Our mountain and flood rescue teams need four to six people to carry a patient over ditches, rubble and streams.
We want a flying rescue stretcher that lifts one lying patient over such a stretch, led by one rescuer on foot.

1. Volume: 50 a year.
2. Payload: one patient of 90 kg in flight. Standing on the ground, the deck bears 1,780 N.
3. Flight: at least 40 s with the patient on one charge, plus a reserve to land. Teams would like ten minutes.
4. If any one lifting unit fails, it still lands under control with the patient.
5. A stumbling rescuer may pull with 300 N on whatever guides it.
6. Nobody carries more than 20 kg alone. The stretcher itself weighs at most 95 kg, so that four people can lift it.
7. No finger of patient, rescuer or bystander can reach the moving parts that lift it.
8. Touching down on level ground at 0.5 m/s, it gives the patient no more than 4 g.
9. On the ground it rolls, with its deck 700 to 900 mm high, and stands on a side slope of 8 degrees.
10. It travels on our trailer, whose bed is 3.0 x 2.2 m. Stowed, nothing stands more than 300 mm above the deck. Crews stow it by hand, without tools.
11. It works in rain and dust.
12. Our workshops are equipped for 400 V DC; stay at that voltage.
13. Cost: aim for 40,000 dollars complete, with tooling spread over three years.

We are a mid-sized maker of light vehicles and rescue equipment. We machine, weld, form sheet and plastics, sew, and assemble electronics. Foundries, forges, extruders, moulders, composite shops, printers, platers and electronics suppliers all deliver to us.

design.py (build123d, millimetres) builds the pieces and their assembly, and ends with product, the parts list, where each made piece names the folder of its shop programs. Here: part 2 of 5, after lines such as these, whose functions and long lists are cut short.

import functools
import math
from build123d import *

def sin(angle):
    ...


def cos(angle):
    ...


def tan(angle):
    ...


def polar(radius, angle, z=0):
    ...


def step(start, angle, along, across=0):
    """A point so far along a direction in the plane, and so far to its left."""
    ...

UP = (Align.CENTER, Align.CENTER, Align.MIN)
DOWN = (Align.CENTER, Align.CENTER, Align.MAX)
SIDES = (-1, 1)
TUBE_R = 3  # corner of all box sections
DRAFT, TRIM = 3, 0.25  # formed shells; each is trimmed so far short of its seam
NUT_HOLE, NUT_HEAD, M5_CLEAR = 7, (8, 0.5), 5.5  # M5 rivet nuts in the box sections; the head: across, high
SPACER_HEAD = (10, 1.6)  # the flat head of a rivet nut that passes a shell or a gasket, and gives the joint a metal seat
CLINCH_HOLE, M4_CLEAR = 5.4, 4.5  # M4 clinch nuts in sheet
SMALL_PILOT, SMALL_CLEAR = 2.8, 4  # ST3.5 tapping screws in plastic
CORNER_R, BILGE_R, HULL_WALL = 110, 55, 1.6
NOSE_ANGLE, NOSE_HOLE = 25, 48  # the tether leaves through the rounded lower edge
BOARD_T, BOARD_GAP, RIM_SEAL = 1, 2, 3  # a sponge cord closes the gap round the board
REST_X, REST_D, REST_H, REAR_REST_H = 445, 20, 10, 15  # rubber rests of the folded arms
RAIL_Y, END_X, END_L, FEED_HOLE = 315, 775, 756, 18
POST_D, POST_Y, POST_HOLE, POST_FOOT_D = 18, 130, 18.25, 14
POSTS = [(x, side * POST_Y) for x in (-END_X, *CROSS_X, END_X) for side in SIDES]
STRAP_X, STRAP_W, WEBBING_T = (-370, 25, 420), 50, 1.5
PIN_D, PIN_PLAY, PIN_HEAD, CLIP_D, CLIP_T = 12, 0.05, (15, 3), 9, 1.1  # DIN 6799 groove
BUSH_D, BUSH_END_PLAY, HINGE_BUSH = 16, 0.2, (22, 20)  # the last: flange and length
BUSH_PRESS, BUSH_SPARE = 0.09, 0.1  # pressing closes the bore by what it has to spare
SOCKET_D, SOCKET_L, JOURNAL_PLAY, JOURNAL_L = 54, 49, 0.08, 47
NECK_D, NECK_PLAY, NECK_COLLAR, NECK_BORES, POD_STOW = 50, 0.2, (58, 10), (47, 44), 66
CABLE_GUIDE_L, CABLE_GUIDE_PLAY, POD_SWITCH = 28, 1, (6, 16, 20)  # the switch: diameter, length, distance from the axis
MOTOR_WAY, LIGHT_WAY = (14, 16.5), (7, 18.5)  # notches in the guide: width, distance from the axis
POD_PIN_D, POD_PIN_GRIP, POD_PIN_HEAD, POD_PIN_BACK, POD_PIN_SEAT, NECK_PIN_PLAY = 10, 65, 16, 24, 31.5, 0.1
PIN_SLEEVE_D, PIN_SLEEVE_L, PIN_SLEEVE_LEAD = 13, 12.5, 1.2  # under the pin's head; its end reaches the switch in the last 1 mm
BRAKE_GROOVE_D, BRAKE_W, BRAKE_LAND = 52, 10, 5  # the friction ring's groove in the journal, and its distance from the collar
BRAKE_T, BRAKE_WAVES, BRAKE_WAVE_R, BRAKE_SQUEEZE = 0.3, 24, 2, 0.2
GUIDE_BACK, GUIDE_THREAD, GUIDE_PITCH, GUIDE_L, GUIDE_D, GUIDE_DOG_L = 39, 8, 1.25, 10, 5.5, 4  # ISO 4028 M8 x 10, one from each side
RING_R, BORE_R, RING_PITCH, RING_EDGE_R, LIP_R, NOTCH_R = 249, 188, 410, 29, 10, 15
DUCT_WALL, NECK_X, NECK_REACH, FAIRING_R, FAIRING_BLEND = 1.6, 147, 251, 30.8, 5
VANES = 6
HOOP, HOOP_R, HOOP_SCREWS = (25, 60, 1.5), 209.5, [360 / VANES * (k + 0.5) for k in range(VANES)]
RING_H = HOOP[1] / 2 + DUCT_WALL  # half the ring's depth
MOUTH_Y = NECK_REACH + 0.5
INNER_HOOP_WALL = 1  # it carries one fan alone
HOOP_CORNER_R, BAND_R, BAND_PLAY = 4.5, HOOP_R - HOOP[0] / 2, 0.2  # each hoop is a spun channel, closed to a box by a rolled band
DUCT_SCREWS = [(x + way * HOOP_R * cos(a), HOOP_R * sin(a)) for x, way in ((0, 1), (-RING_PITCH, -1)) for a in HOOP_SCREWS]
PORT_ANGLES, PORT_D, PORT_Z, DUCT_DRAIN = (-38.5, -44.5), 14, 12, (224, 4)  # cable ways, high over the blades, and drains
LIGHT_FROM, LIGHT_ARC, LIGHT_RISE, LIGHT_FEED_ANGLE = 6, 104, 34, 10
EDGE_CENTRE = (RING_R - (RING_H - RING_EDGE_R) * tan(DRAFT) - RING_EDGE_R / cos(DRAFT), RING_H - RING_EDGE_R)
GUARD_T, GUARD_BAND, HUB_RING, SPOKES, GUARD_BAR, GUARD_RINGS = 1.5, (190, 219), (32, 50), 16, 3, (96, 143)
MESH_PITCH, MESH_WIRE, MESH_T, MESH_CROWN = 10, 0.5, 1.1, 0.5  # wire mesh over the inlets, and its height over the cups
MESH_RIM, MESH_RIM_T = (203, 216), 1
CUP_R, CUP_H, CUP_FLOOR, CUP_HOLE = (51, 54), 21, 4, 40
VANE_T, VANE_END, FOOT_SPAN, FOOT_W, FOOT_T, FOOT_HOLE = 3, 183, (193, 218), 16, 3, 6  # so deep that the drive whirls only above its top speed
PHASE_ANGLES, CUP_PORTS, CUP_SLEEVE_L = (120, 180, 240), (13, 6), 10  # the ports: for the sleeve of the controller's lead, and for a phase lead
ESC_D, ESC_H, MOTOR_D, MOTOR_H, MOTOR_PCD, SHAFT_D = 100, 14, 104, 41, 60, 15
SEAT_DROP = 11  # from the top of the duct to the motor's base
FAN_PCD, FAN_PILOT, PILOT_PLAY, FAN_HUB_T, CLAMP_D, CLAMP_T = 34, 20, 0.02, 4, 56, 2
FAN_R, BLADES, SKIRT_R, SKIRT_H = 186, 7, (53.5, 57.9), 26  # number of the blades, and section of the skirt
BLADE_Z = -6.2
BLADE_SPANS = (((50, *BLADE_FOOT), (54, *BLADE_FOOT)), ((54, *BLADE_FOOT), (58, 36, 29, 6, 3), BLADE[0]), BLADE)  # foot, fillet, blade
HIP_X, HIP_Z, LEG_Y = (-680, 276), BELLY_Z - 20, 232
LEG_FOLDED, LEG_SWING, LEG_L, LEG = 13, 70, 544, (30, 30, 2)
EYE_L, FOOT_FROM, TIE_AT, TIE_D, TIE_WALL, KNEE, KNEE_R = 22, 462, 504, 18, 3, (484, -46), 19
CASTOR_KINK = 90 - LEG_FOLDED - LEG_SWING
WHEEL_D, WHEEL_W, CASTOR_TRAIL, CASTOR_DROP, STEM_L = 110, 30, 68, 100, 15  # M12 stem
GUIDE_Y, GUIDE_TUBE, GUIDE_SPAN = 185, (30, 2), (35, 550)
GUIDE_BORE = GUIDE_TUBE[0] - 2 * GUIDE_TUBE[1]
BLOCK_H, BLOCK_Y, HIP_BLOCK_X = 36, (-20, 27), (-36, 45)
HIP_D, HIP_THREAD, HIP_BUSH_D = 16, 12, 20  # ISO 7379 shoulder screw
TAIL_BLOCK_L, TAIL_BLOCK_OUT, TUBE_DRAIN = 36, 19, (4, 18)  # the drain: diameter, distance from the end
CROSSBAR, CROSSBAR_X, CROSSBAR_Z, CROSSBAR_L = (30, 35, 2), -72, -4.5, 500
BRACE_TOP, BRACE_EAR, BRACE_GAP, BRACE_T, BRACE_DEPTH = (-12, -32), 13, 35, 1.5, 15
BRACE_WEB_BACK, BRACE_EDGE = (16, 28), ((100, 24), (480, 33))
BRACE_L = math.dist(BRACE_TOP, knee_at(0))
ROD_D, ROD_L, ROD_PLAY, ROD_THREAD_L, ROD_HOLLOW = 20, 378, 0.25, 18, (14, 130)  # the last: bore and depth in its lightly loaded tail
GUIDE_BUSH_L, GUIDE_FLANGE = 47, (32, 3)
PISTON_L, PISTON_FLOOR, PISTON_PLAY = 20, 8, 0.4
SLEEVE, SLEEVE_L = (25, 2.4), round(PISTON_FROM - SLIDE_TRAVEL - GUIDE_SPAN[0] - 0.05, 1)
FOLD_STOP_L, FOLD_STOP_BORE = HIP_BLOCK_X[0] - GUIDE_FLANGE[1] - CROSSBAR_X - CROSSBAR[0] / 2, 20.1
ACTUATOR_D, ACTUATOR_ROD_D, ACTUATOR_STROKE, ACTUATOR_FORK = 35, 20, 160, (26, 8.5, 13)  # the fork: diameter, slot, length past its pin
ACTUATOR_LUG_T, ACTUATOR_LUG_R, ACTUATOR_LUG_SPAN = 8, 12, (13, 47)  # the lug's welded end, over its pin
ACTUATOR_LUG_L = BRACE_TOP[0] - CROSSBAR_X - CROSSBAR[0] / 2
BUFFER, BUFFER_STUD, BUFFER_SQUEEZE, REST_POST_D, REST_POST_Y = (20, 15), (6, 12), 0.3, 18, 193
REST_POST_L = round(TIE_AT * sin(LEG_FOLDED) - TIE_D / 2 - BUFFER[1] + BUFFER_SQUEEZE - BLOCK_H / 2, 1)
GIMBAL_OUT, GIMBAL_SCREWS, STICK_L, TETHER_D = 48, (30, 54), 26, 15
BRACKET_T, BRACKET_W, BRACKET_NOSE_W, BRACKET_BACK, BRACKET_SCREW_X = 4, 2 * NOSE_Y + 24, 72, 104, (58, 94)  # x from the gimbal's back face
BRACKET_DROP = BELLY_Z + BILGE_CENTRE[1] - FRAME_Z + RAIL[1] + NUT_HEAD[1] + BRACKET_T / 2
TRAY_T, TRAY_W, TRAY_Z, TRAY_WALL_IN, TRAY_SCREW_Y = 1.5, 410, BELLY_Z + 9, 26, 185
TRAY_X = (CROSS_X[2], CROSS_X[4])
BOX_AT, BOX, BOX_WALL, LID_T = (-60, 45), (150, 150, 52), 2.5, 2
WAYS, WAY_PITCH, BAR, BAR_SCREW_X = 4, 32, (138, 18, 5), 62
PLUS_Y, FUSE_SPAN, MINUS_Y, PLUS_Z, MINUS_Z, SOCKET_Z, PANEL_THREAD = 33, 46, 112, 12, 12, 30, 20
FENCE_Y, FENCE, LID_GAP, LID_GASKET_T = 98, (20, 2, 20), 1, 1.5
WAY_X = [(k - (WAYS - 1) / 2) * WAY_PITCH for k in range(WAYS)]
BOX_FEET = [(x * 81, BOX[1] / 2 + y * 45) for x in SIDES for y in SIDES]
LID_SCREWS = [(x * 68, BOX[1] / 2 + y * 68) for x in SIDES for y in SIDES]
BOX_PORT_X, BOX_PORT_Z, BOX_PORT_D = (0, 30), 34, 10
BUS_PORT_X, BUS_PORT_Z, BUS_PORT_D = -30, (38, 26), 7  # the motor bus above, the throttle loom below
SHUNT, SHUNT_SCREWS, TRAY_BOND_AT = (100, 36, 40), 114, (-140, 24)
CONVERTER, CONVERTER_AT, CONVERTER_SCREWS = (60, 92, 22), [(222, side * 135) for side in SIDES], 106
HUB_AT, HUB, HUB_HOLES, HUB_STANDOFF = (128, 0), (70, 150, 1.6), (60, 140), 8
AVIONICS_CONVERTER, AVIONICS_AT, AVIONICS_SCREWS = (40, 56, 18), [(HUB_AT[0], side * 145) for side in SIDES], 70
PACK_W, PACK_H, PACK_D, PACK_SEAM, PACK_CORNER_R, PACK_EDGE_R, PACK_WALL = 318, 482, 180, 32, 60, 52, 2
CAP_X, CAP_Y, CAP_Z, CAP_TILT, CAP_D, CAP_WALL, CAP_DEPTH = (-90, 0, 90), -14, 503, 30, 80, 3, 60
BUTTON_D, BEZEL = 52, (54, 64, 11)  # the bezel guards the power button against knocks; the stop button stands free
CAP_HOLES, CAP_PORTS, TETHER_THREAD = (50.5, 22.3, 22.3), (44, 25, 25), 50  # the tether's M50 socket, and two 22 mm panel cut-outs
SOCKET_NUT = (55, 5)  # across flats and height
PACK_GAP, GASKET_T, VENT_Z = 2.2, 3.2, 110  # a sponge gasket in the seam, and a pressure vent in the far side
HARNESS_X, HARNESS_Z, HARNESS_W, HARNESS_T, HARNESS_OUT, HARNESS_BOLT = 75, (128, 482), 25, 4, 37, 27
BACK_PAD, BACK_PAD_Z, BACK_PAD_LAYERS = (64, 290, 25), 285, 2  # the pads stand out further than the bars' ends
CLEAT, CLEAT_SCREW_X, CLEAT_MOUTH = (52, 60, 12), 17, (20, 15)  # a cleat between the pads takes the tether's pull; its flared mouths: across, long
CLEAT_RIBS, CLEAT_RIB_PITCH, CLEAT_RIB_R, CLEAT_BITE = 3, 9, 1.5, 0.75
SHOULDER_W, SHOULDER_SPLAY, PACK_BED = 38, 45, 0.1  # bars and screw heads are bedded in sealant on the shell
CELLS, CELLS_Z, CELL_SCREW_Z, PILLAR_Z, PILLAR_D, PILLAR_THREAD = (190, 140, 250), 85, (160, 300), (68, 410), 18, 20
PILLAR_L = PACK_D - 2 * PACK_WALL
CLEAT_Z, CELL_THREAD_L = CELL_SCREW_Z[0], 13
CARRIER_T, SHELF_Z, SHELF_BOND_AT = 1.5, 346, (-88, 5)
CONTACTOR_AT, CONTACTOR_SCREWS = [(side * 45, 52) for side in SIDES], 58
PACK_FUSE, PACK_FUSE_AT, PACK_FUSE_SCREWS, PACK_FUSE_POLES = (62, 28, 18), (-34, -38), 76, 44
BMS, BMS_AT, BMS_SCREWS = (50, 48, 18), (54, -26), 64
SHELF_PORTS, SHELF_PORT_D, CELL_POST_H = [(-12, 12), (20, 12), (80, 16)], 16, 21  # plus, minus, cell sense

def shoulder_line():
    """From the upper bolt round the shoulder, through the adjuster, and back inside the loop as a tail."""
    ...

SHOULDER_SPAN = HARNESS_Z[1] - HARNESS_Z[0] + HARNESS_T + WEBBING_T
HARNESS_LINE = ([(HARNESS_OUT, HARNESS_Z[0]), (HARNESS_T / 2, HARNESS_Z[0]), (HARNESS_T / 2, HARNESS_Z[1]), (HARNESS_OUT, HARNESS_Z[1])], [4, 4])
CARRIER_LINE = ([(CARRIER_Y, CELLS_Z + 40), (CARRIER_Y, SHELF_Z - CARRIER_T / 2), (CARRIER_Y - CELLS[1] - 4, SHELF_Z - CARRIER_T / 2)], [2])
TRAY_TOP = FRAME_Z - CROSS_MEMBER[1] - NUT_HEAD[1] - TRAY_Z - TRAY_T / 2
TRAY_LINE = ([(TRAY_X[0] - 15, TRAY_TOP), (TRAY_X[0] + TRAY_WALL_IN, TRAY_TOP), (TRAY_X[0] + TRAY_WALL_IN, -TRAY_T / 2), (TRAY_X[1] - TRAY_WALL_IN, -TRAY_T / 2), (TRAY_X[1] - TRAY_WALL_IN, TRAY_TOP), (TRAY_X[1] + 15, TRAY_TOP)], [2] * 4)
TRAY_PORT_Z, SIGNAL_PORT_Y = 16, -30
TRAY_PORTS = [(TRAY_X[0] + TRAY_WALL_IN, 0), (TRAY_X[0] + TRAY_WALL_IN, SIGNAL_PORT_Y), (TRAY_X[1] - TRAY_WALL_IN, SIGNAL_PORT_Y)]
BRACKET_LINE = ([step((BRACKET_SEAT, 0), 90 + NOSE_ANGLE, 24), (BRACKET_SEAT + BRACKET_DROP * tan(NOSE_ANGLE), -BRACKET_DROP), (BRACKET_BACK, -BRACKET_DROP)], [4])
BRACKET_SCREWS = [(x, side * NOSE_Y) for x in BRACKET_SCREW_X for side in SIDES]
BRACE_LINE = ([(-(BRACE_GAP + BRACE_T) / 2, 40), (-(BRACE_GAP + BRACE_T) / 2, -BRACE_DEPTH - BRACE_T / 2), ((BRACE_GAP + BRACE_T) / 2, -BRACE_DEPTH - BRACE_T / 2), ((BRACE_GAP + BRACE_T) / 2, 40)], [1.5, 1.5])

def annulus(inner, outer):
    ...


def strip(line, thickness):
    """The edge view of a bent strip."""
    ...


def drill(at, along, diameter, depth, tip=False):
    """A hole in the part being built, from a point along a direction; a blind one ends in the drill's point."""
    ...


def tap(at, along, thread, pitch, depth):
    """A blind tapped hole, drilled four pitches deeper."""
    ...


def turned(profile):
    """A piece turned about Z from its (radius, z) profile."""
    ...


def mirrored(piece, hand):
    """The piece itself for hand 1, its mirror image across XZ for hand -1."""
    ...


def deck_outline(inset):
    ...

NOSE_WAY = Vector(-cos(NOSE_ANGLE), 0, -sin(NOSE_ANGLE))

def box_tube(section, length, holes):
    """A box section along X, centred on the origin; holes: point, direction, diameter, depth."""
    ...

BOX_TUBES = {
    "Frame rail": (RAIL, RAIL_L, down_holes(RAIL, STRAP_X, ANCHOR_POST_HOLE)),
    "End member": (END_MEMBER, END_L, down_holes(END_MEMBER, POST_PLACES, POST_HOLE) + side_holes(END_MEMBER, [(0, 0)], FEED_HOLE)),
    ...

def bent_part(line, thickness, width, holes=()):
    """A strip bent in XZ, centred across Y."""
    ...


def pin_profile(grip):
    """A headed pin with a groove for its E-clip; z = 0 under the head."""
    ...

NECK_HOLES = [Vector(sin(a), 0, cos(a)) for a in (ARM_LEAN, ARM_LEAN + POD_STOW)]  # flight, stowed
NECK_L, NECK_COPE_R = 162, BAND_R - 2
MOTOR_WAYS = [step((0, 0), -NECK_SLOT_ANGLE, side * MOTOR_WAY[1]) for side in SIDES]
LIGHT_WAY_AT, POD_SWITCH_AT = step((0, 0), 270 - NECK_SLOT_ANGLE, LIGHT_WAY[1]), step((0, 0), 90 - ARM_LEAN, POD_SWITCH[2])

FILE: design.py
def make_cable_guide():
    """Bonded in the neck: leads the pin through closed holes, and keeps the cables out of its way."""
    r = NECK_BORES[0] / 2 - 0.1
    with BuildPart() as part:
        with BuildSketch(Plane.XZ):
            Circle(r)
            for (x, z), width in [(at, MOTOR_WAY[0]) for at in MOTOR_WAYS] + [(LIGHT_WAY_AT, LIGHT_WAY[0]), (POD_SWITCH_AT, POD_SWITCH[0] + 0.2)]:
                SlotCenterPoint((2 * x, 2 * z), (x, z), width, mode=Mode.SUBTRACT)
        extrude(amount=CABLE_GUIDE_L / 2, both=True)
        for way in NECK_HOLES:
            drill(way * 2 * r, -way, POD_PIN_D + CABLE_GUIDE_PLAY, 4 * r)
            drill(way * POD_PIN_SEAT, -way, PIN_SLEEVE_D + CABLE_GUIDE_PLAY, PIN_SLEEVE_L + CABLE_GUIDE_PLAY)
    return part.part


def neck_seat(hand):
    return (NECK_X, -hand * HOOP_R, 0), (0, hand, 0), NECK_D, HOOP_R - MOUTH_Y + NECK_L


def hoop_holes(hand):
    """hand: 1 or -1 for an outer hoop, with the neck's seat and a vent below; 0 for an inner one, which vents through the waist."""
    return [neck_seat(hand), ((HOOP_R, 0, -HOOP[1] / 2), (0, 0, 1), DUCT_DRAIN[1], 4)] if hand else []


def band_holes(hand):
    """The cable way at the waist, and in an outer band the neck's seat."""
    return [((4 - BAND_R, 0, PORT_Z), (-1, 0, 0), PORT_D, 8)] + ([neck_seat(hand)] if hand else [])


HOOP_NUT_HOLES = [(polar(HOOP_R, angle, side * HOOP[1] / 2), (0, 0, -side), NUT_HOLE, 6) for angle in HOOP_SCREWS for side in SIDES]


def hoop_wall(hand):
    return HOOP[2] if hand else INNER_HOOP_WALL


def hoop_bore(hand):
    return 2 * (BAND_R + hoop_wall(hand)) + BAND_PLAY


def band_width(hand):
    """It covers half the edge of each flange, and leaves the rest of the corner to the weld."""
    return HOOP[1] - hoop_wall(hand)


def hoop(hand):
    """A spun channel that opens toward the fan, cut flat where it is welded to its neighbour."""
    wall = hoop_wall(hand)
    lip, back, half = hoop_bore(hand) / 2, HOOP_R + (HOOP[0] - wall) / 2, (HOOP[1] - wall) / 2
    line = [(lip, -half), (back, -half), (back, half), (lip, half)], [HOOP_CORNER_R - wall] * 2
    with BuildPart() as part:
        revolve(Plane.XZ * strip(line, wall), axis=Axis.Z)
        split(bisect_by=Plane.YZ.offset(-RING_PITCH / 2))
        for hole in hoop_holes(hand) + HOOP_NUT_HOLES:
            drill(*hole)
    return part.part


def band(hand):
    """The hoop's inner wall: flat strip, rolled and butt welded, then TIG welded all round to both flanges; the seams are dressed round under the duct's lips."""
    with BuildPart() as part:
        extrude(annulus(BAND_R, BAND_R + hoop_wall(hand)), amount=band_width(hand) / 2, both=True)
        for hole in band_holes(hand):
            drill(*hole)
    return part.part


def make_right_outer_hoop():
    return hoop(1)


def make_left_outer_hoop():
    return hoop(-1)


def make_inner_hoop():
    return hoop(0)


def make_right_outer_band():
    return band(1)


def make_left_outer_band():
    return band(-1)


def make_inner_band():
    return band(0)


def figure_eight(radius, notch):
    """Two merged rings with a round notch at each side of the waist."""
    meet = math.degrees(math.acos(RING_PITCH / 2 / (radius + notch)))
    with BuildSketch() as plan:
        with BuildLine():
            CenterArc((0, 0), radius, meet - 180, 360 - 2 * meet)
            CenterArc((-RING_PITCH, 0), radius, meet, 360 - 2 * meet)
            for side in SIDES:
                CenterArc((-RING_PITCH / 2, side * (radius + notch) * sin(meet)), notch, meet - 90 - side * 90, 180 - 2 * meet)
        make_face()
    return plan.sketch


@functools.cache
def duct_body(wall, below=0):
    """The upper half of a duct pair with its neck; with a wall, the room inside it, which runs on below the rim."""
    spread, top, lip = below * tan(DRAFT) - wall, RING_H - wall, LIP_R - wall
    with BuildPart() as part:
        extrude(Pos(0, 0, -below) * figure_eight(RING_R + spread, NOTCH_R - spread), amount=top + below, dir=(0, 0, 1), taper=DRAFT)
        fillet(part.edges().group_by(Axis.Z)[-1], RING_EDGE_R - wall)
        with BuildSketch(Plane.XZ.offset(NECK_REACH + below)) as fairing:
            with Locations((NECK_X, 0)):
                Circle(FAIRING_R - wall)
                split(bisect_by=Plane.XZ, keep=Keep.BOTTOM)
                if below:
                    Trapezoid(2 * (FAIRING_R - wall + below * tan(DRAFT)), below, 90 - DRAFT, align=(Align.CENTER, Align.MAX))
        extrude(amount=110 - NECK_REACH - below)
        crease = [edge for edge in part.edges() if edge.geom_type not in (GeomType.LINE, GeomType.CIRCLE) and edge.center().X > 0]
        fillet(crease, FAIRING_BLEND + wall)
        for x in (0, -RING_PITCH):
            with BuildSketch(Plane.XZ.shift_origin((x, 0, 0))) as bore:
                throat = BORE_R + wall + top * tan(DRAFT)
                Polygon((0, -below), (BORE_R - spread, -below), (throat, top), (throat + lip, top), (throat + lip, top + 5), (0, top + 5), align=None)
                fillet(bore.vertices().sort_by_distance((throat, top, 0))[0], lip)
            revolve(axis=Axis((x, 0, 0), (0, 0, 1)), mode=Mode.SUBTRACT)
    return part.part


def on_shoulder(angle, out=0):
    """A point on the ring's upper outer shoulder, where the light strip lies."""
    return polar(EDGE_CENTRE[0] + (RING_EDGE_R + out) * cos(LIGHT_RISE), angle, EDGE_CENTRE[1] + (RING_EDGE_R + out) * sin(LIGHT_RISE))


def duct_holes(upper):
    """Both halves pass the rivet nuts' heads; the upper one has the cable ways, the lower one the drains."""
    holes = [((x, y, RING_H), (0, 0, -1), SPACER_HEAD[0] + 1, 4) for x, y in DUCT_SCREWS]
    if not upper:
        return holes + [((x, 0, RING_H), (0, 0, -1), DUCT_DRAIN[1], 5) for x in (DUCT_DRAIN[0], -RING_PITCH - DUCT_DRAIN[0])]
    holes += [(polar(BORE_R - 3, a, PORT_Z), polar(1, a), PORT_D, 8) for a in PORT_ANGLES]
    holes.append(((3 - BORE_R, 0, PORT_Z), (-1, 0, 0), PORT_D, RING_PITCH - 2 * BORE_R + 6))
    return holes + [(on_shoulder(LIGHT_FEED_ANGLE, 1), on_shoulder(LIGHT_FEED_ANGLE, -1) - on_shoulder(LIGHT_FEED_ANGLE), 5, 5)]


def duct_shell(hand, upper):
    """One form gives the upper half for a pod of this hand and, turned over, the lower half for a pod of the other."""
    with BuildPart() as part:
        add(duct_body(0))
        add(duct_body(DUCT_WALL, 8), mode=Mode.SUBTRACT)
        split(bisect_by=Plane.XY.offset(TRIM))
        for hole in duct_holes(upper):
            drill(*hole)
    return mirrored(part.part, hand)


def make_right_duct_shell():
    return duct_shell(1, upper=True)


def make_left_duct_shell():
    return duct_shell(-1, upper=True)


def make_right_lower_shell():
    return duct_shell(-1, upper=False)


def make_left_lower_shell():
    return duct_shell(1, upper=False)


def vane_foot_line():
    """Radius and height of a vane's lower edge, where it rises over the duct's lip."""
    return [(VANE_END, 0), (FOOT_SPAN[0], SEAT_DROP), (FOOT_SPAN[1], SEAT_DROP)]


def vane_top_line():
    """The same of its upper edge, on which the inlet mesh lies."""
    return [(VANE_END, SEAT_DROP + 2 * FOOT_T), (HOOP_R - FOOT_W / 2, SEAT_DROP + FOOT_T)]


def spider_casting():
    """Origin on the motor's seat: a cup for the speed controller, on deep vanes whose feet stand on the hoop."""
    root = sum(CUP_R) / 2
    with BuildPart() as vane:
        with BuildSketch(Plane.XZ):
            Polygon((root, 0), *vane_foot_line()[:2], (HOOP_R - FOOT_W / 2, SEAT_DROP), *vane_top_line()[::-1], (CUP_R[1] + 2, CUP_H), (root, CUP_H), align=None)
        extrude(amount=VANE_T / 2, both=True)
        with BuildSketch(Plane.XY.offset(SEAT_DROP)):
            with Locations((sum(FOOT_SPAN) / 2, 0)):
                RectangleRounded(FOOT_SPAN[1] - FOOT_SPAN[0], FOOT_W, 5)
        extrude(amount=FOOT_T)
    with BuildPart() as part:
        Cylinder(CUP_R[1], CUP_H, align=UP)
        drill((0, 0, CUP_FLOOR), (0, 0, 1), 2 * CUP_R[0], CUP_H)
        fillet(part.edges().filter_by_position(Axis.Z, CUP_FLOOR - 0.01, CUP_FLOOR + 0.01), 1.5)
        with PolarLocations(0, VANES, HOOP_SCREWS[0]):
            add(vane.part)
        fillet(part.edges().filter_by(Axis.Z).filter_by(lambda edge: abs(math.hypot(edge.center().X, edge.center().Y) - CUP_R[1]) < 0.01 and abs(edge.center().Y) > 1), 1.5)
    return part.part


FOOT_SCREWS = [polar(HOOP_R, angle) for angle in HOOP_SCREWS]
CUP_HOLES = [(polar(CUP_R[1], angle, CUP_FLOOR + ESC_H / 2), polar(-1, angle), CUP_PORTS[angle > 0], 5) for angle in (0, *PHASE_ANGLES)]


def make_spider():
    """The motor hangs under it on four M6 at 60; its feet float on their screws, and are set to an even tip gap. A356 in its T6 temper"""
    with BuildPart() as part:
        add(spider_casting())
        with BuildSketch():
            Circle(CUP_HOLE / 2)
            with PolarLocations(MOTOR_PCD / 2, 4, 45):
                Circle(6.6 / 2)
            with Locations(*FOOT_SCREWS):
                Circle(FOOT_HOLE / 2)
        extrude(amount=CUP_H, mode=Mode.SUBTRACT)
        for hole in CUP_HOLES:
            drill(*hole)
    return part.part


def make_outlet_guard():
    """A figure-of-eight band with two wheels of spokes and rings."""
    with BuildSketch() as windows:
        for inner, outer in zip((HUB_RING[1], *(r + GUARD_BAR / 2 for r in GUARD_RINGS)), (*(r - GUARD_BAR / 2 for r in GUARD_RINGS), GUARD_BAND[0])):
            add(annulus(inner, outer))
        with PolarLocations(0, SPOKES // 2, 180 / SPOKES, 180):
            Rectangle(2 * GUARD_BAND[1], GUARD_BAR, mode=Mode.SUBTRACT)
        Circle(HUB_RING[0])
    with BuildPart() as part:
        with BuildSketch():
            add(figure_eight(GUARD_BAND[1], 2 * NOTCH_R))
            with Locations((0, 0), (-RING_PITCH, 0)):
                add(windows.sketch, mode=Mode.SUBTRACT)
            with Locations(*DUCT_SCREWS):
                Circle(6 / 2, mode=Mode.SUBTRACT)
        extrude(amount=GUARD_T)
    return part.part


def rim_outline():
    """A figure of eight round both inlets, with the holes of the spiders' screws."""
    with BuildSketch() as outline:
        add(figure_eight(MESH_RIM[1], 2 * NOTCH_R))
        with Locations(*DUCT_SCREWS):
            Circle(6 / 2, mode=Mode.SUBTRACT)
        with Locations((0, 0), (-RING_PITCH, 0)):
            Circle(MESH_RIM[0], mode=Mode.SUBTRACT)
    return outline.sketch


def make_inlet_rim():
    """The cut edge of the inlet mesh is bedded in epoxy on it all round; both are screwed onto the spiders' feet."""
    with BuildPart() as part:
        extrude(rim_outline(), amount=MESH_RIM_T, dir=(0, 0, 1))
    return part.part


def camber(width, pitch, share):
    """y and z on a blade's mean line, so far back from the leading edge, which is toward +Y; the air leaves along +Z."""
    y = (0.5 - share) * width
    return y, BLADE_Z - y * tan(pitch) - 0.16 * width * share * (1 - share)


def aerofoil(radius, width, pitch, thickness, edge):
    def face(side):
        shares = (0, 0.05, 0.15, 0.35, 0.6, 0.8, 1)
        return [Vector(camber(width, pitch, s)) + (0, side * (edge / 2 + (thickness - edge) * 1.3 * math.sqrt(s) * (1 - s))) for s in shares]

    with BuildSketch(Plane.YZ.offset(radius)) as section:
        with BuildLine():
            upper, lower = Spline(*face(1)), Spline(*face(-1))
            Line(upper @ 0, lower @ 0)
            Line(upper @ 1, lower @ 1)
        make_face()
    return section.sketch


def under_blade():
    """The room between a blade's mean surface and the mould's parting."""
    def section(radius, width, pitch, *_):
        with BuildSketch(Plane.YZ.offset(radius)) as face:
            with BuildLine():
                top = Spline(*[camber(width, pitch, s) for s in (-0.03, 0.15, 0.35, 0.6, 0.8, 1.03)])
                Polyline(top @ 1, ((top @ 1).X - 1, -SKIRT_H - 5), ((top @ 0).X + 2, -SKIRT_H - 5), top @ 0)
            make_face()
        return face.sketch

    with BuildPart() as part:
        for stations in BLADE_SPANS:
            loft([section(*station) for station in stations])
    return part.part


def fan(hand, reamed=True):
    """Sits under the motor's bell, on six M5 round its pilot; hand 1 turns anticlockwise seen from the outlet.

    Its bore is reamed to H7, and it is balanced on its motor to grade G 6.3 by trimming the skirt.
    """
    with BuildPart() as blade:
        for stations in BLADE_SPANS:
            loft([aerofoil(*station) for station in stations])
        Cylinder(FAN_R, 4 * SKIRT_H, rotation=(0, 0, 180), mode=Mode.INTERSECT)
    height = SKIRT_H + FAN_HUB_T
    with BuildPart() as part:
        with Locations((0, 0, FAN_HUB_T)):
            Cone(SKIRT_R[1] + 0.4 + height * tan(1), SKIRT_R[1] + 0.4, height, rotation=(0, 0, 180 / BLADES), align=DOWN)
        with PolarLocations(0, BLADES):
            add(under_blade(), mode=Mode.SUBTRACT)  # there the skirt draws the other way
        with Locations((0, 0, FAN_HUB_T)):
            Cone(SKIRT_R[1] - height * tan(1), SKIRT_R[1], height, rotation=(0, 0, 180 / BLADES), align=DOWN)
        with PolarLocations(0, BLADES):
            add(blade.part)
        split(bisect_by=Plane.XY.offset(FAN_HUB_T), keep=Keep.BOTTOM)
        with Locations(Rot(0, 0, 180 / BLADES)):
            Cone(SKIRT_R[0] + 2 * SKIRT_H * tan(1), SKIRT_R[0], 2 * SKIRT_H, align=DOWN, mode=Mode.SUBTRACT)
        fillet(part.edges().filter_by(GeomType.CIRCLE).filter_by_position(Axis.Z, -0.01, 0.01), 1.5)
        with BuildSketch():
            Circle(FAN_PILOT / 2 - 0.25)
            with PolarLocations(FAN_PCD / 2, 6):
                Circle(5.5 / 2)
            with PolarLocations(38, 6, 30):
                Circle(7)  # cooling air for the motor
        extrude(amount=FAN_HUB_T, taper=-1, mode=Mode.SUBTRACT)
        if reamed:
            drill((0, 0, 0), (0, 0, 1), FAN_PILOT, FAN_HUB_T)
    return mirrored(part.part, hand)


def make_ccw_fan():
    return fan(1)


def make_cw_fan():
    return fan(-1)


def make_fan_clamp():
    with BuildPart() as part:
        with BuildSketch():
            Circle(CLAMP_D / 2)
            with PolarLocations(FAN_PCD / 2, 6):
                Circle(5.5 / 2, mode=Mode.SUBTRACT)
        extrude(amount=CLAMP_T)
    return part.part


# ---------------------------------------------------------------- undercarriage


def make_cradle_bar():
    return box_tube(*BOX_TUBES["Cradle bar"])


def make_crossbar():
    return box_tube(*BOX_TUBES["Crossbar"])


def make_leg_tube():
    return box_tube(*BOX_TUBES["Leg tube"])


def block_profile(outboard):
    with BuildSketch() as profile:
        with Locations((BLOCK_Y[0], 0)):
            RectangleRounded(outboard - BLOCK_Y[0], BLOCK_H, 2, align=(Align.MIN, Align.CENTER))
    return profile.sketch


def make_hip_block():
    """Origin where hip axis and guide axis cross, +Y outboard. The seats of both guide bushes are bored after welding."""
    with BuildPart() as part:
        extrude(Plane.YZ.offset(HIP_BLOCK_X[0]) * block_profile(BLOCK_Y[1]), amount=HIP_BLOCK_X[1] - HIP_BLOCK_X[0])
        drill((HIP_BLOCK_X[0], 0, 0), (1, 0, 0), ROD_D + 1, 100)
        drill((HIP_BLOCK_X[0], 0, 0), (1, 0, 0), GUIDE_BORE, GUIDE_BUSH_L + 1)
        drill((GUIDE_SPAN[0], 0, 0), (1, 0, 0), GUIDE_TUBE[0] + 0.2, 20)
        drill((0, BLOCK_Y[1], 0), (0, -1, 0), HIP_THREAD, BLOCK_Y[1])
    return part.part


def make_tail_block():
    with BuildPart() as part:
        extrude(Plane.YZ * block_profile(TAIL_BLOCK_OUT), amount=TAIL_BLOCK_L / 2, both=True)
        drill((-TAIL_BLOCK_L / 2, 0, 0), (1, 0, 0), GUIDE_TUBE[0] + 0.2, TAIL_BLOCK_L)
    return part.part


def round_tube(section, length):
    return turned([(section[0] / 2 - section[1], 0), (section[0] / 2, 0), (section[0] / 2, length), (section[0] / 2 - section[1], length)])


GUIDE_TUBE_L = GUIDE_SPAN[1] - GUIDE_SPAN[0]
TUBE_DRAIN_HOLE = ((GUIDE_TUBE[0] / 2, 0, GUIDE_TUBE_L - TUBE_DRAIN[1]), (-1, 0, 0), TUBE_DRAIN[0], 5)


def make_guide_tube():
    with BuildPart() as part:
        add(round_tube(GUIDE_TUBE, GUIDE_TUBE_L))
        drill(*TUBE_DRAIN_HOLE)
    return part.part


def make_stop_sleeve():
    """Bonded on the rod against the piston; meets the floor of the hip block's tube seat when the legs are down."""
    return round_tube(SLEEVE, SLEEVE_L)

def make_fold_stop():
    """The rod's socket, welded to the crossbar and then reamed in line with its twin; meets the guide bush when the legs are up."""
    return make_ring(FOLD_STOP_BORE, SLEEVE[0], FOLD_STOP_L)


def make_rest_post():
    """Welded under a tail block; carries the buffer of the folded legs."""
    with BuildPart() as part:
        Cylinder(REST_POST_D / 2, REST_POST_L, align=UP)
        tap((0, 0, 0), (0, 0, 1), BUFFER_STUD[0], 1, BUFFER_STUD[1] + 2)
    return part.part


def make_actuator_lug():
    """Origin on the actuator's pin; the flat end is welded to the crossbar, or to the rear cradle bar."""
    low, high = ACTUATOR_LUG_SPAN
    with BuildPart() as part:
        with BuildSketch():
            with BuildLine():
                end = CenterArc((0, 0), ACTUATOR_LUG_R, -120, 150)
                Polyline(end @ 1, (2 * ACTUATOR_LUG_T - ACTUATOR_LUG_L, high), (-ACTUATOR_LUG_L, high), (-ACTUATOR_LUG_L, low), end @ 0)
            make_face()
            Circle(PIN_D / 2 + 0.1, mode=Mode.SUBTRACT)
        extrude(amount=ACTUATOR_LUG_T)
    return part.part


def make_actuator_pin():
    return turned(pin_profile(ACTUATOR_FORK[0]))


def guide_bush_profile():
    bore, r = (ROD_D + ROD_PLAY) / 2, (GUIDE_BORE + BUSH_PRESS) / 2
    return [(bore, -GUIDE_FLANGE[1]), (GUIDE_FLANGE[0] / 2, -GUIDE_FLANGE[1]), (GUIDE_FLANGE[0] / 2, 0), (r, 0), (r, GUIDE_BUSH_L - 1), (r - 1, GUIDE_BUSH_L), (bore, GUIDE_BUSH_L)]


# The hip screw's tip stands in this hole, and keeps the bush from turning or walking out
GUIDE_BUSH_PORT = ((0, GUIDE_BORE / 2 + 1, -HIP_BLOCK_X[0]), (0, -1, 0), HIP_THREAD + 1, GUIDE_BORE / 2)


def make_guide_bush():
    with BuildPart() as part:
        add(turned(guide_bush_profile()))
        drill(*GUIDE_BUSH_PORT)
    return part.part


def make_slide_rod():
    with BuildPart() as part:
        Cylinder(ROD_D / 2, ROD_L, align=UP)
        tap((0, 0, 0), (0, 0, 1), 8, 1.25, ROD_THREAD_L)
        drill((0, 0, ROD_L), (0, 0, -1), *ROD_HOLLOW, tip=True)
    return part.part


def piston_profile():
    r, cup, seat = (GUIDE_BORE - PISTON_PLAY) / 2, (ROD_D - BUSH_PRESS) / 2, PISTON_L - PISTON_FLOOR
    return [(cup + 0.5, 0), (r - 0.5, 0), (r, 0.5), (r, PISTON_L - 0.5), (r - 0.5, PISTON_L), (5, PISTON_L), (5, seat), (cup, seat), (cup, 0.5)]


def make_piston():
    """Pressed on the rod's tail, which it guides."""
    return turned(piston_profile())


def eye_profile():
    with BuildSketch() as profile:
        Circle(LEG[1] / 2)
        Rectangle(EYE_L, LEG[1], align=(Align.MIN, Align.CENTER))
    return profile.sketch


def brace_lug_profile():
    """Origin on the brace's upper pin; the flat end is welded to the crossbar."""
    back, low = CROSSBAR_X + CROSSBAR[0] / 2 - BRACE_TOP[0], CROSSBAR_Z - CROSSBAR[1] / 2 + TUBE_R - BRACE_TOP[1]
    high = low + CROSSBAR[1] - 2 * TUBE_R
    with BuildSketch() as profile:
        with BuildLine():
            end = CenterArc((0, 0), BRACE_EAR, -120, 175)
            Polyline(end @ 1, (back + 6, high), (back, high), (back, low), end @ 0)
        make_face()
    return profile.sketch


FOOT_FACE = Plane((LEG_L, 0, 0), x_dir=(sin(CASTOR_KINK), 0, cos(CASTOR_KINK)), z_dir=(-cos(CASTOR_KINK), 0, sin(CASTOR_KINK)))


def foot_profile():
    """In the leg's frame: the knee hangs below, and the end face lies level when the leg is down."""
    top, lean = LEG[1] / 2, LEG[1] / 2 * tan(CASTOR_KINK)
    with BuildSketch() as profile:
        with BuildLine():
            knee = CenterArc(KNEE, KNEE_R, 180, 180)
            Polyline(knee @ 1, (KNEE[0] + KNEE_R, -top), (LEG_L - lean, -top), (LEG_L + lean, top), (FOOT_FROM, top), (FOOT_FROM, -top), knee @ 0)
        make_face()
        fillet(profile.vertices().sort_by_distance((KNEE[0] + KNEE_R, -top, 0))[0], 8)
    return profile.sketch


# Outline and cross holes (x, z, diameter) of the fittings that are as wide as the leg
FITTINGS = {
    "Leg eye": (eye_profile, [(0, 0, HIP_BUSH_D)]),
    "Brace lug": (brace_lug_profile, [(0, 0, BUSH_D), (-25, 16, 18)]),
    "Leg foot": (foot_profile, [(*KNEE, BUSH_D), (TIE_AT, 0, TIE_D + 0.2), (KNEE[0] - 5, -6, 22)]),
}


def fitting(profile, holes):
    with BuildPart() as part:
        extrude(Plane.XZ * profile(), amount=LEG[0] / 2, both=True)
        for x, z, diameter in holes:
            drill((x, -LEG[0] / 2, z), (0, 1, 0), diameter, LEG[0])
    return part.part


def make_leg_eye():
    return fitting(*FITTINGS["Leg eye"])


def make_brace_lug():
    return fitting(*FITTINGS["Brace lug"])


def make_leg_foot():
    with BuildPart() as part:
        add(fitting(*FITTINGS["Leg foot"]))
        tap(FOOT_FACE.origin, FOOT_FACE.z_dir, 12, 1.75, STEM_L + 3)
    return part.part


TIE_L = 2 * LEG_Y + LEG[0]


def make_tie_rod():
    """A tube that passes through both feet and is welded at their outer faces, away from its greatest bending."""
    with BuildPart() as part:
        extrude(annulus(TIE_D / 2 - TIE_WALL, TIE_D / 2), amount=TIE_L / 2, both=True)
    return part.part


def make_brace():
    """A channel from pin to pin along X, which closes round the underside of the folded leg."""
    low, web = -BRACE_DEPTH - BRACE_T, (BRACE_WEB_BACK[0], BRACE_L - BRACE_WEB_BACK[1])
    with BuildPart() as part:
        with BuildSketch(Plane.XZ):
            with BuildLine():
                upper, lower = CenterArc((0, 0), BRACE_EAR, 96, 174), CenterArc((BRACE_L, 0), BRACE_EAR, -90, 140)
                Polyline(upper @ 1, (web[0], -BRACE_EAR), (web[0], low), (web[1], low), (web[1], -BRACE_EAR), lower @ 0)
                Polyline(lower @ 1, *BRACE_EDGE[::-1], upper @ 0)
            make_face()
            with Locations((0, 0), (BRACE_L, 0)):
                Circle(PIN_D / 2 + 0.1, mode=Mode.SUBTRACT)
        extrude(amount=BRACE_GAP, both=True)
        extrude(Plane.YZ * strip(BRACE_LINE, BRACE_T), amount=2 * BRACE_L, both=True, mode=Mode.INTERSECT)
    return part.part


BRACE_W = BRACE_GAP + 2 * BRACE_T


def make_brace_pin():
    return turned(pin_profile(BRACE_W))


def pivot_bush_profile(pin, seat):
    """A sleeve pressed into an eye; its ends stand proud and take the side thrust."""
    bore, r, half = (pin + BUSH_SPARE) / 2, (seat + BUSH_PRESS) / 2, (BRACE_GAP - BUSH_END_PLAY) / 2
    return [(bore, -half), (r - 0.5, -half), (r, 0.5 - half), (r, half - 0.5), (r - 0.5, half), (bore, half)]


def make_pivot_bush():
    return turned(pivot_bush_profile(PIN_D, BUSH_D))


def make_hip_bush():
    return turned(pivot_bush_profile(HIP_D, HIP_BUSH_D))


# ---------------------------------------------------------------- electrics in the deck


def spots(centre, *spans):
    """The corners of a screw pattern about a centre; a span of 0 gives a row of two."""
    return sorted({(centre[0] + i * spans[0] / 2, centre[1] + j * spans[1] / 2) for i in SIDES for j in SIDES})


BOX_SCREWS = [(BOX_AT[0] + side * x, side * (BOX_AT[1] + y)) for side in SIDES for x, y in BOX_FEET]
SHUNT_AT = (BOX_AT[0], 0)
UNIT_SCREWS = spots(SHUNT_AT, SHUNT_SCREWS, 0) + [at for centre in CONVERTER_AT for at in spots(centre, 0, CONVERTER_SCREWS)]
UNIT_SCREWS += [at for centre in AVIONICS_AT for at in spots(centre, 0, AVIONICS_SCREWS)]
HUB_SCREWS = spots(HUB_AT, *HUB_HOLES)
TRAY_SCREWS = [(x, side * TRAY_SCREW_Y) for x in TRAY_X for side in SIDES]


def make_tray():
    """A hat section under three cross members; z = 0 is its floor."""
    upright = [(*at, CLINCH_HOLE) for at in (*BOX_SCREWS, *UNIT_SCREWS, TRAY_BOND_AT)] + [(*at, 4.2) for at in HUB_SCREWS] + [(*at, M5_CLEAR) for at in TRAY_SCREWS]
    upright += [(x, y, POST_D + 2) for x, y in POSTS if TRAY_X[0] <= x <= TRAY_X[1]]
    upright += [(BOX_AT[0], side * (BOX_AT[1] + BOX[1] / 2), 110) for side in SIDES]  # lightening
    holes = [((x, y, -TRAY_T), (0, 0, 1), d, TRAY_TOP + 2 * TRAY_T) for x, y, d in upright]
    holes += [((x - TRAY_T, y, TRAY_PORT_Z), (1, 0, 0), FEED_HOLE, 2 * TRAY_T) for x, y in TRAY_PORTS]
    return bent_part(TRAY_LINE, TRAY_T, TRAY_W, holes)


def make_fuse_box():
    """Four fused ways between two busbars; origin in the middle of the inboard edge, sockets outboard."""
    inner = (Align.CENTER, Align.MIN, Align.MIN)
    with BuildPart() as part:
        with BuildSketch():
            RectangleRounded(BOX[0], BOX[1], 6, align=inner[:2])
        extrude(amount=BOX[2] - LID_GAP)
        offset(amount=-BOX_WALL, openings=part.faces().sort_by(Axis.Z)[-1])
        with Locations(*BOX_FEET):
            Box(14, 16, 3, align=UP)
        with Locations(*LID_SCREWS):
            Cylinder(5.5, BOX[2] - LID_GAP, align=UP)
            Cylinder(3.5, BOX[2], align=UP)  # the lid seats on these, and squeezes its gasket by a third
        with Locations(*[(x, FENCE_Y) for x in WAY_X]):
            Box(*FENCE, align=UP)
        for y, top in ((PLUS_Y, PLUS_Z), (MINUS_Y, MINUS_Z)):
            with Locations(*[(side * BAR_SCREW_X, y) for side in SIDES]):
                Box(12, BAR[1], top, align=UP)
            for side in SIDES:
                drill((side * BAR_SCREW_X, y, top), (0, 0, -1), SMALL_PILOT, top - 1.5)
        with Locations(*[(x, PLUS_Y + FUSE_SPAN) for x in WAY_X]):
            Cylinder(7, PLUS_Z + BAR[2], align=UP)
        for x in WAY_X:
            drill((x, PLUS_Y + FUSE_SPAN, PLUS_Z + BAR[2]), (0, 0, -1), 6, 9)  # M5 heat-set insert
            drill((x, BOX[1], SOCKET_Z), (0, -1, 0), PANEL_THREAD + 0.6, 5)
        for x in BOX_PORT_X:
            drill((x, 0, BOX_PORT_Z), (0, 1, 0), BOX_PORT_D, 5)
        for z in BUS_PORT_Z:
            drill((BUS_PORT_X, 0, z), (0, 1, 0), BUS_PORT_D, 5)
        for x, y in BOX_FEET:
            drill((x, y, 0), (0, 0, 1), M4_CLEAR, 3)
        for x, y in LID_SCREWS:
            drill((x, y, BOX[2]), (0, 0, -1), SMALL_PILOT, 14)
    return part.part


def make_fuse_lid():
    with BuildPart() as part:
        with BuildSketch():
            RectangleRounded(BOX[0], BOX[1], 6, align=(Align.CENTER, Align.MIN))
            with Locations(*LID_SCREWS):
                Circle(SMALL_CLEAR / 2, mode=Mode.SUBTRACT)
        extrude(amount=LID_T)
    return part.part


def make_lid_gasket():
    with BuildPart() as part:
        with BuildSketch():
            RectangleRounded(BOX[0], BOX[1], 6, align=(Align.CENTER, Align.MIN))
            with Locations((0, BOX[1] / 2)):
                RectangleRounded(BOX[0] - 4 * BOX_WALL, BOX[1] - 4 * BOX_WALL, 30, mode=Mode.SUBTRACT)
            with Locations(*LID_SCREWS):
                Circle(7.5 / 2, mode=Mode.SUBTRACT)
        extrude(amount=LID_GASKET_T)
    return part.part


BAR_TAPS = sorted([0, *WAY_X])  # M5: the feed in the middle


def make_busbar():
    with BuildPart() as part:
        with BuildSketch():
            RectangleRounded(BAR[0], BAR[1], 2)
            with Locations(*[(side * BAR_SCREW_X, 0) for side in SIDES]):
                Circle(SMALL_CLEAR / 2, mode=Mode.SUBTRACT)
            with Locations(*[(x, 0) for x in BAR_TAPS]):
                Circle(5 / 2, mode=Mode.SUBTRACT)
        extrude(amount=BAR[2])
    return part.part


def make_hub_board():
    """CAN hub: reads the locks and the tether sensor, switches the lights, and fuses what hangs on the service 12 V."""
    with BuildPart() as part:
        with BuildSketch():
            RectangleRounded(HUB[0], HUB[1], 3)
            with GridLocations(*HUB_HOLES, 2, 2):
                Circle(3.2 / 2, mode=Mode.SUBTRACT)
        extrude(amount=HUB[2])
    return part.part


GIMBAL_BACK_FACE = Plane((0, 0, 0), x_dir=(-sin(NOSE_ANGLE), 0, cos(NOSE_ANGLE)), z_dir=NOSE_WAY)
BRACKET_HOLE = FEED_HOLE + 4


def make_sensor_bracket():
    """Bridges the front nose bars, and holds the tether's gimbal square to the nose; origin in the gimbal's back face."""
    holes = [(GIMBAL_BACK_FACE.from_local_coords((x, y, 1)), -NOSE_WAY, M4_CLEAR, BRACKET_T + 2) for x, y in spots((0, 0), *GIMBAL_SCREWS)]
    holes.append((NOSE_WAY, -NOSE_WAY, BRACKET_HOLE, BRACKET_T + 2))
    holes += [((x, y, -BRACKET_DROP - BRACKET_T), (0, 0, 1), M5_CLEAR, 2 * BRACKET_T) for x, y in BRACKET_SCREWS]
    with BuildPart() as part:
        add(bent_part(BRACKET_LINE, BRACKET_T, BRACKET_W, holes))
        with BuildSketch():
            nose, back = BRACKET_NOSE_W / 2, BRACKET_W / 2
            half = [(-40, nose), (42, nose), (BRACKET_SCREW_X[0] - 9, back), (BRACKET_BACK, back)]
            Polygon(*[(x, -y) for x, y in half], *half[::-1], align=None)
        extrude(amount=50, both=True, mode=Mode.INTERSECT)
    return part.part


# ---------------------------------------------------------------- power pack: origin in the middle of its foot

CAP_WAY = Vector(0, -sin(CAP_TILT), cos(CAP_TILT))


@functools.cache
def pack_body(side, wall, past=0):
    """The front (-1) or back (1) half; with a wall, the room inside it, which runs on past the seam."""
    spread = past * tan(DRAFT) - wall
    with BuildPart() as part:
        with BuildSketch(Plane((0, PACK_SEAM - side * past, PACK_H / 2), x_dir=(1, 0, 0), z_dir=(0, side, 0))):
            RectangleRounded(PACK_W + 2 * spread, PACK_H + 2 * spread, PACK_CORNER_R + spread)
        extrude(amount=PACK_D / 2 - side * PACK_SEAM + past - wall, taper=DRAFT)
        fillet(part.edges().group_by(Axis((0, 0, 0), (0, side, 0)))[-1], PACK_EDGE_R - wall)
    return part.part


PACK_SCREWS = [(side * HARNESS_X, z) for z in (*CELL_SCREW_Z, *PILLAR_Z) for side in SIDES]
CLEAT_SCREWS = [(side * CLEAT_SCREW_X, CLEAT_Z) for side in SIDES]
CELL_SCREWS = [(x, z) for x, z in PACK_SCREWS if z in CELL_SCREW_Z] + CLEAT_SCREWS
VENT_AT, VENT_WAY = Vector(PACK_SEAM * tan(DRAFT) - PACK_W / 2, 0, VENT_Z), Vector(-cos(DRAFT), -sin(DRAFT), 0)
PACK_HOLES = {
    -1: [(Vector(x, CAP_Y, CAP_Z) - CAP_WAY * 10, -CAP_WAY, port, 50) for x, port in zip(CAP_X, CAP_PORTS)] + [(VENT_AT + VENT_WAY, -VENT_WAY, PANEL_THREAD + 0.5, 6)],
    1: [((x, PACK_D / 2, z), (0, -1, 0), 6.6, 5) for x, z in PACK_SCREWS + CLEAT_SCREWS],
}


def pack_shell(side):
    with BuildPart() as part:
        add(pack_body(side, 0))
        add(pack_body(side, PACK_WALL, 8), mode=Mode.SUBTRACT)
        split(bisect_by=Plane((0, PACK_SEAM + side * PACK_GAP / 2, 0), z_dir=(0, side, 0)))
        for hole in PACK_HOLES[side]:
            drill(*hole)
    return part.part


def make_pack_front():
    return pack_shell(-1)


def make_pack_back():
    return pack_shell(1)


def cap(k):
    """A tilted cup for the tether's socket or for a button, shaped to the pack's top; origin in the middle of its face."""
    with BuildPart() as part:
        Cylinder(CAP_D / 2, CAP_DEPTH, align=DOWN)
        fillet(part.edges().sort_by(Axis.Z)[-1], 5)
        drill((0, 0, -CAP_WALL - (0 if k else SOCKET_NUT[1])), (0, 0, -1), CAP_D - 2 * CAP_WALL - 2, CAP_DEPTH)
        drill((0, 0, 0), (0, 0, -1), CAP_HOLES[k], CAP_WALL)
        if k == 1:
            extrude(annulus(BEZEL[0] / 2, BEZEL[1] / 2), amount=BEZEL[2])
            fillet(part.edges().group_by(Axis.Z)[-1], 2)
        elif k == 0:
            with BuildSketch(Plane.XY.offset(-CAP_WALL)):
                RegularPolygon(SOCKET_NUT[0] / 2 + 0.3, 6, major_radius=False)  # keeps the socket's nut from turning
            extrude(amount=-SOCKET_NUT[1], mode=Mode.SUBTRACT)
        seat = (Pos(CAP_X[k], CAP_Y, CAP_Z) * Rot(CAP_TILT, 0, 0)).inverse()
        add(seat * pack_body(-1, 0, 60), mode=Mode.SUBTRACT)
    return part.part


def make_left_cap():
    return cap(0)


def make_middle_cap():
    return cap(1)


def make_right_cap():
    return cap(2)


def make_pillar():
    """Cemented into the front shell; a screw through the back draws the halves together."""
    with BuildPart() as part:
        Cylinder(PILLAR_D / 2, PILLAR_L, align=UP)
        tap((0, 0, 0), (0, 0, 1), 6, 1, PILLAR_THREAD)
    return part.part


SHELF_SCREWS = [at for centre in CONTACTOR_AT for at in spots(centre, CONTACTOR_SCREWS, 0)] + spots(PACK_FUSE_AT, PACK_FUSE_SCREWS, 0) + spots(BMS_AT, BMS_SCREWS, 0)


def make_carrier():
    """Lies between cells and back shell, with a shelf for the switchgear; its X is the pack's Y."""
    holes = [((PACK_D / 2, x, z), (-1, 0, 0), 6.6, 10) for x, z in CELL_SCREWS]
    holes += [((y, -x, SHELF_Z), (0, 0, -1), CLINCH_HOLE, CARRIER_T) for x, y in (*SHELF_SCREWS, SHELF_BOND_AT)]
    holes += [((y, -x, SHELF_Z), (0, 0, -1), SHELF_PORT_D, CARRIER_T) for x, y in SHELF_PORTS]
    return bent_part(CARRIER_LINE, CARRIER_T, CELLS[0], holes)


def make_harness_bar():
    """Leads the weight of the cells straight into a shoulder strap; bedded on sealant round its screws."""
    holes = [((0, 0, z), (1, 0, 0), 6.6, HARNESS_T) for z in (*CELL_SCREW_Z, PILLAR_Z[1])]
    holes.append(((HARNESS_BOLT, 0, 0), (0, 0, 1), 5.5, 2 * PACK_H))
    with BuildPart() as part:
        add(bent_part(HARNESS_LINE, HARNESS_T, HARNESS_W, holes))
        fillet(part.edges().filter_by(Axis.Z).group_by(Axis.X)[-1], HARNESS_OUT - HARNESS_BOLT)
    return part.part


def make_tether_cleat():
    """One of two halves that two screws draw shut into the cells' case; its ribs press the jacket onto the aramid braid. Origin on the tether, which runs along Y."""
    (width, length, height), r, flare = CLEAT, TETHER_D / 2, CLEAT_MOUTH[1]
    with BuildPart() as part:
        with BuildSketch():
            RectangleRounded(width, length, 6)
            with GridLocations(2 * CLEAT_SCREW_X, 0, 2, 1):
                Circle(6.6 / 2, mode=Mode.SUBTRACT)
        extrude(amount=-height)
        with BuildSketch():
            with BuildLine():
                mouths = [TangentArc((r, side * (length / 2 - flare)), (CLEAT_MOUTH[0] / 2, side * length / 2), tangent=(0, side)) for side in SIDES]
                Line(mouths[0] @ 0, mouths[1] @ 0)
                Polyline(mouths[0] @ 1, (0, -length / 2), (0, length / 2), mouths[1] @ 1)
            make_face()
            with Locations((r - CLEAT_BITE + CLEAT_RIB_R, 0)):
                with GridLocations(0, CLEAT_RIB_PITCH, 1, CLEAT_RIBS):
                    Circle(CLEAT_RIB_R, mode=Mode.SUBTRACT)
        revolve(axis=Axis.Y, revolution_arc=180, mode=Mode.SUBTRACT)
    return part.part


def make_back_pad():
    """Closed-cell foam, in two layers over each harness bar, with air between them along the spine."""
    with BuildPart() as part:
        with BuildSketch():
            RectangleRounded(*BACK_PAD[:2], 20)
        extrude(amount=BACK_PAD[2])
    return part.part


def make_shoulder_strap():
    """With its tail let out it is 850 long between its bolts."""
    return bent_part(shoulder_line(), WEBBING_T, SHOULDER_W, [((0, 0, SHOULDER_SPAN - 5), (0, 0, 1), 5.5, 10)])


# ---------------------------------------------------------------- standard parts

# All machine screws, castor stems and plungers go in with medium threadlocker
BUTTON_HEADS = {3: (5.7, 1.65, 2), 4: (7.6, 2.2, 2.5), 5: (9.5, 2.75, 3), 6: (10.5, 3.3, 4), 8: (14, 4.4, 5)}  # ISO 7380: across, high, key
CAP_HEADS = {4: (7, 4, 3), 8: (13, 8, 6)}  # ISO 4762
PAN_HEADS = {3.5: (6.6, 2.9)}
SHOULDER_L, HIP_THREAD_L, HIP_WASHER = 35, 18, (13, 24, 2.5)
WIDE_WASHER, CLEAT_WASHER, BELLY_WASHER = (5.3, 15, 1.2), (6.4, 18, 1.6), (8.4, 24, 2)  # ISO 7093
HATCH_SPACER = (6.4, 12, SPACER_HEAD[1])  # ISO 7089 M6


def screw(shank, head, key, depth=None):
    """Origin under the head; head is its profile from the rim to the top."""
    with BuildPart() as part:
        add(turned([*shank, *head, (0, head[-1][1])]))
        with BuildSketch(Plane.XY.offset(head[-1][1])):
            RegularPolygon(key / 2, 6, major_radius=False)
        extrude(amount=-(depth or 0.6 * head[-1][1]), mode=Mode.SUBTRACT)
    return part.part


def shank(d, length):
    tip = min(0.12 * d, 0.6)
    return [(0, -length), (d / 2 - tip, -length), (d / 2, tip - length), (d / 2, 0)]


def cap_head(across, high):
    return [(across / 2, 0), (across / 2, 0.9 * high), (across / 2 - 0.1 * high, high)]


def make_button_screw(d, length):
    across, high, key = BUTTON_HEADS[d]
    return screw(shank(d, length), [(across / 2, 0), (across / 2, 0.15 * high), (0.45 * across, 0.4 * high), (0.6 * key + 0.1, high)], key)


def make_cap_screw(d, length):
    return screw(shank(d, length), cap_head(*CAP_HEADS[d][:2]), CAP_HEADS[d][2])


def make_tapping_screw(d, length):
    across, high = PAN_HEADS[d]
    return turned([(0, -length), (0.1 * d, -length), (d / 2, 0.8 * d - length), (d / 2, 0), (across / 2, 0), (across / 2, 0.58 * high), (across / 3, high), (0, high)])


def make_shoulder_screw():
    """ISO 7379 16 x 35, M12."""
    r = (HIP_D - PIN_PLAY) / 2
    return screw([(x, z - SHOULDER_L) for x, z in shank(HIP_THREAD, HIP_THREAD_L)] + [(r, -SHOULDER_L), (r, 0)], cap_head(24, 11), 8)


def make_ring(bore, outside, height):
    return turned([(bore / 2, 0), (outside / 2, 0), (outside / 2, height), (bore / 2, height)])


def make_nut(thread, across, height):
    with BuildPart() as part:
        with BuildSketch():
            RegularPolygon(across / 2, 6, major_radius=False)
            Circle(thread / 2, mode=Mode.SUBTRACT)
        extrude(amount=height)
    return part.part


def make_lock_nut():
    with BuildPart() as part:
        add(make_nut(5, 8, 4.7))
        add(turned([(2.5, 4.7), (3.75, 4.7), (3.2, 6.2), (2.5, 6.2)]))
    return part.part


def make_e_clip():
    with BuildPart() as part:
        with BuildSketch():
            Circle(18.5 / 2)
            Circle(CLIP_D / 2, mode=Mode.SUBTRACT)
            Rectangle(20, 0.82 * CLIP_D, align=(Align.MIN, Align.CENTER), mode=Mode.SUBTRACT)
        extrude(amount=CLIP_T)
    return part.part


def make_guide_screw():
    """Origin at the tip of its dog."""
    return screw([(0, 0), (GUIDE_D / 2, 0), (GUIDE_D / 2, GUIDE_DOG_L), (GUIDE_THREAD / 2, GUIDE_DOG_L)], [(GUIDE_THREAD / 2, GUIDE_L)], 4, 3)


def make_friction_ring():
    """A split tolerance ring that springs onto its groove, and whose waves press on the socket; drawn as it stands when free."""
    r, wave = (BRAKE_GROOVE_D - BRAKE_SQUEEZE) / 2, SOCKET_D / 2 + BRAKE_SQUEEZE - BRAKE_WAVE_R
    with BuildPart() as part:
        with BuildSketch():
            for wall, mode in ((0, Mode.ADD), (BRAKE_T, Mode.SUBTRACT)):
                with PolarLocations(wave, BRAKE_WAVES, 180 / BRAKE_WAVES):
                    Circle(BRAKE_WAVE_R - wall, mode=mode)
                Circle(r + BRAKE_T - wall, mode=mode)
            Rectangle(SOCKET_D, 1.5, align=(Align.MIN, Align.CENTER), mode=Mode.SUBTRACT)
        extrude(amount=BRAKE_W / 2 - 0.1, both=True)
    return part.part


def under_mesh():
    """The room under the mesh of one inlet, with a ridge along each vane; z = 0 on the spider's feet."""
    slope = [((r + 1) * cos(180 / VANES), z - SEAT_DROP - FOOT_T) for r, z in [(CUP_R[1], CUP_H + MESH_CROWN), *vane_top_line()]]
    with BuildPart() as room:
        for k in range(VANES // 2):
            with BuildSketch(Plane.XZ.rotated((0, 0, k * 360 / VANES))):
                Polygon(*slope[::-1], *[(-r, z) for r, z in slope], align=None)
            extrude(amount=MESH_RIM[0], both=True, mode=Mode.INTERSECT if k else Mode.ADD)
        Cylinder(MESH_RIM[0], FOOT_T, align=DOWN)
    return room.part


def mesh_layer(lift, turn):
    """The wires that run one way over one inlet."""
    with BuildPart() as layer:
        for z, mode in ((lift + MESH_WIRE, Mode.ADD), (lift, Mode.SUBTRACT)):
            add(Pos(0, 0, z) * under_mesh(), mode=mode)
        with BuildSketch():
            with Locations(Rot(0, 0, turn)):
                with GridLocations(0, MESH_PITCH, 1, 2 * round(MESH_RIM[0] / MESH_PITCH)):
                    Rectangle(2 * MESH_RIM[1], MESH_WIRE)
        extrude(amount=CUP_H, both=True, mode=Mode.INTERSECT)
    return layer.part


def make_inlet_mesh():
    """Drawn down over the vanes, 45 or more above the blades."""
    layers = [mesh_layer(0, 0), mesh_layer(MESH_T - MESH_WIRE, 90)]
    with BuildPart() as part:
        extrude(rim_outline(), amount=MESH_T, dir=(0, 0, 1))
        with Locations((0, 0), (-RING_PITCH, 0)):
            add(layers)
    return part.part


def make_clinch_nut():
    return turned([(2, -0.9), (CLINCH_HOLE / 2, -0.9), (CLINCH_HOLE / 2, 0), (7.9 / 2, 0), (7.9 / 2, 2), (2, 2)])


def make_insert():
    return turned([(2.5, -6), (3, -6), (3, 0), (2.5, 0)])


def make_rivet_nut(head, closed=False):
    """M5; origin on the wall that it is set in."""
    r, rim, high = NUT_HOLE / 2, head[0] / 2, head[1]
    end = [(2.5, -13), (0, -13), (0, -14), (r, -14)] if closed else [(2.5, -10), (r, -10)]
    return turned([*end, (r, 0), (rim, 0), (rim, high), (2.5, high)])


def make_arm_rest(height):
    return turned([(0, -height), (0.42 * REST_D, -height), (REST_D / 2, 0), (0, 0)])

def make_buffer():
    (across, high), (stud, length) = BUFFER, BUFFER_STUD
    return turned([(0, -high), (across / 2 - 1, -high), (across / 2, 1 - high), (across / 2, 0), (stud / 2, 0), (stud / 2, length), (0, length)])


def make_rim_seal():
    """Squeezed by a third between the board's edge and the shells."""
    inset = HULL_WALL + (BOARD_GAP - RIM_SEAL) / 2
    with BuildPart() as part:
        with BuildSketch():
            add(deck_outline(inset))
            add(deck_outline(inset + RIM_SEAL), mode=Mode.SUBTRACT)
        extrude(amount=RIM_SEAL, dir=(0, 0, -1))
    return part.part


CRIMP_TONGUE, CRIMP_RISE, CRIMP_L = (10, 1), 40, 13


def lug_bend(cable_d):
    """So far from the screw that the barrel leaves its head free."""
    return CRIMP_TONGUE[0] / 2 + (cable_d + 1) * sin(CRIMP_RISE)


def lug_mouth(cable_d):
    """y and z of the barrel's end."""
    return step((lug_bend(cable_d), 0), CRIMP_RISE, CRIMP_L, cable_d / 2 + 0.5)
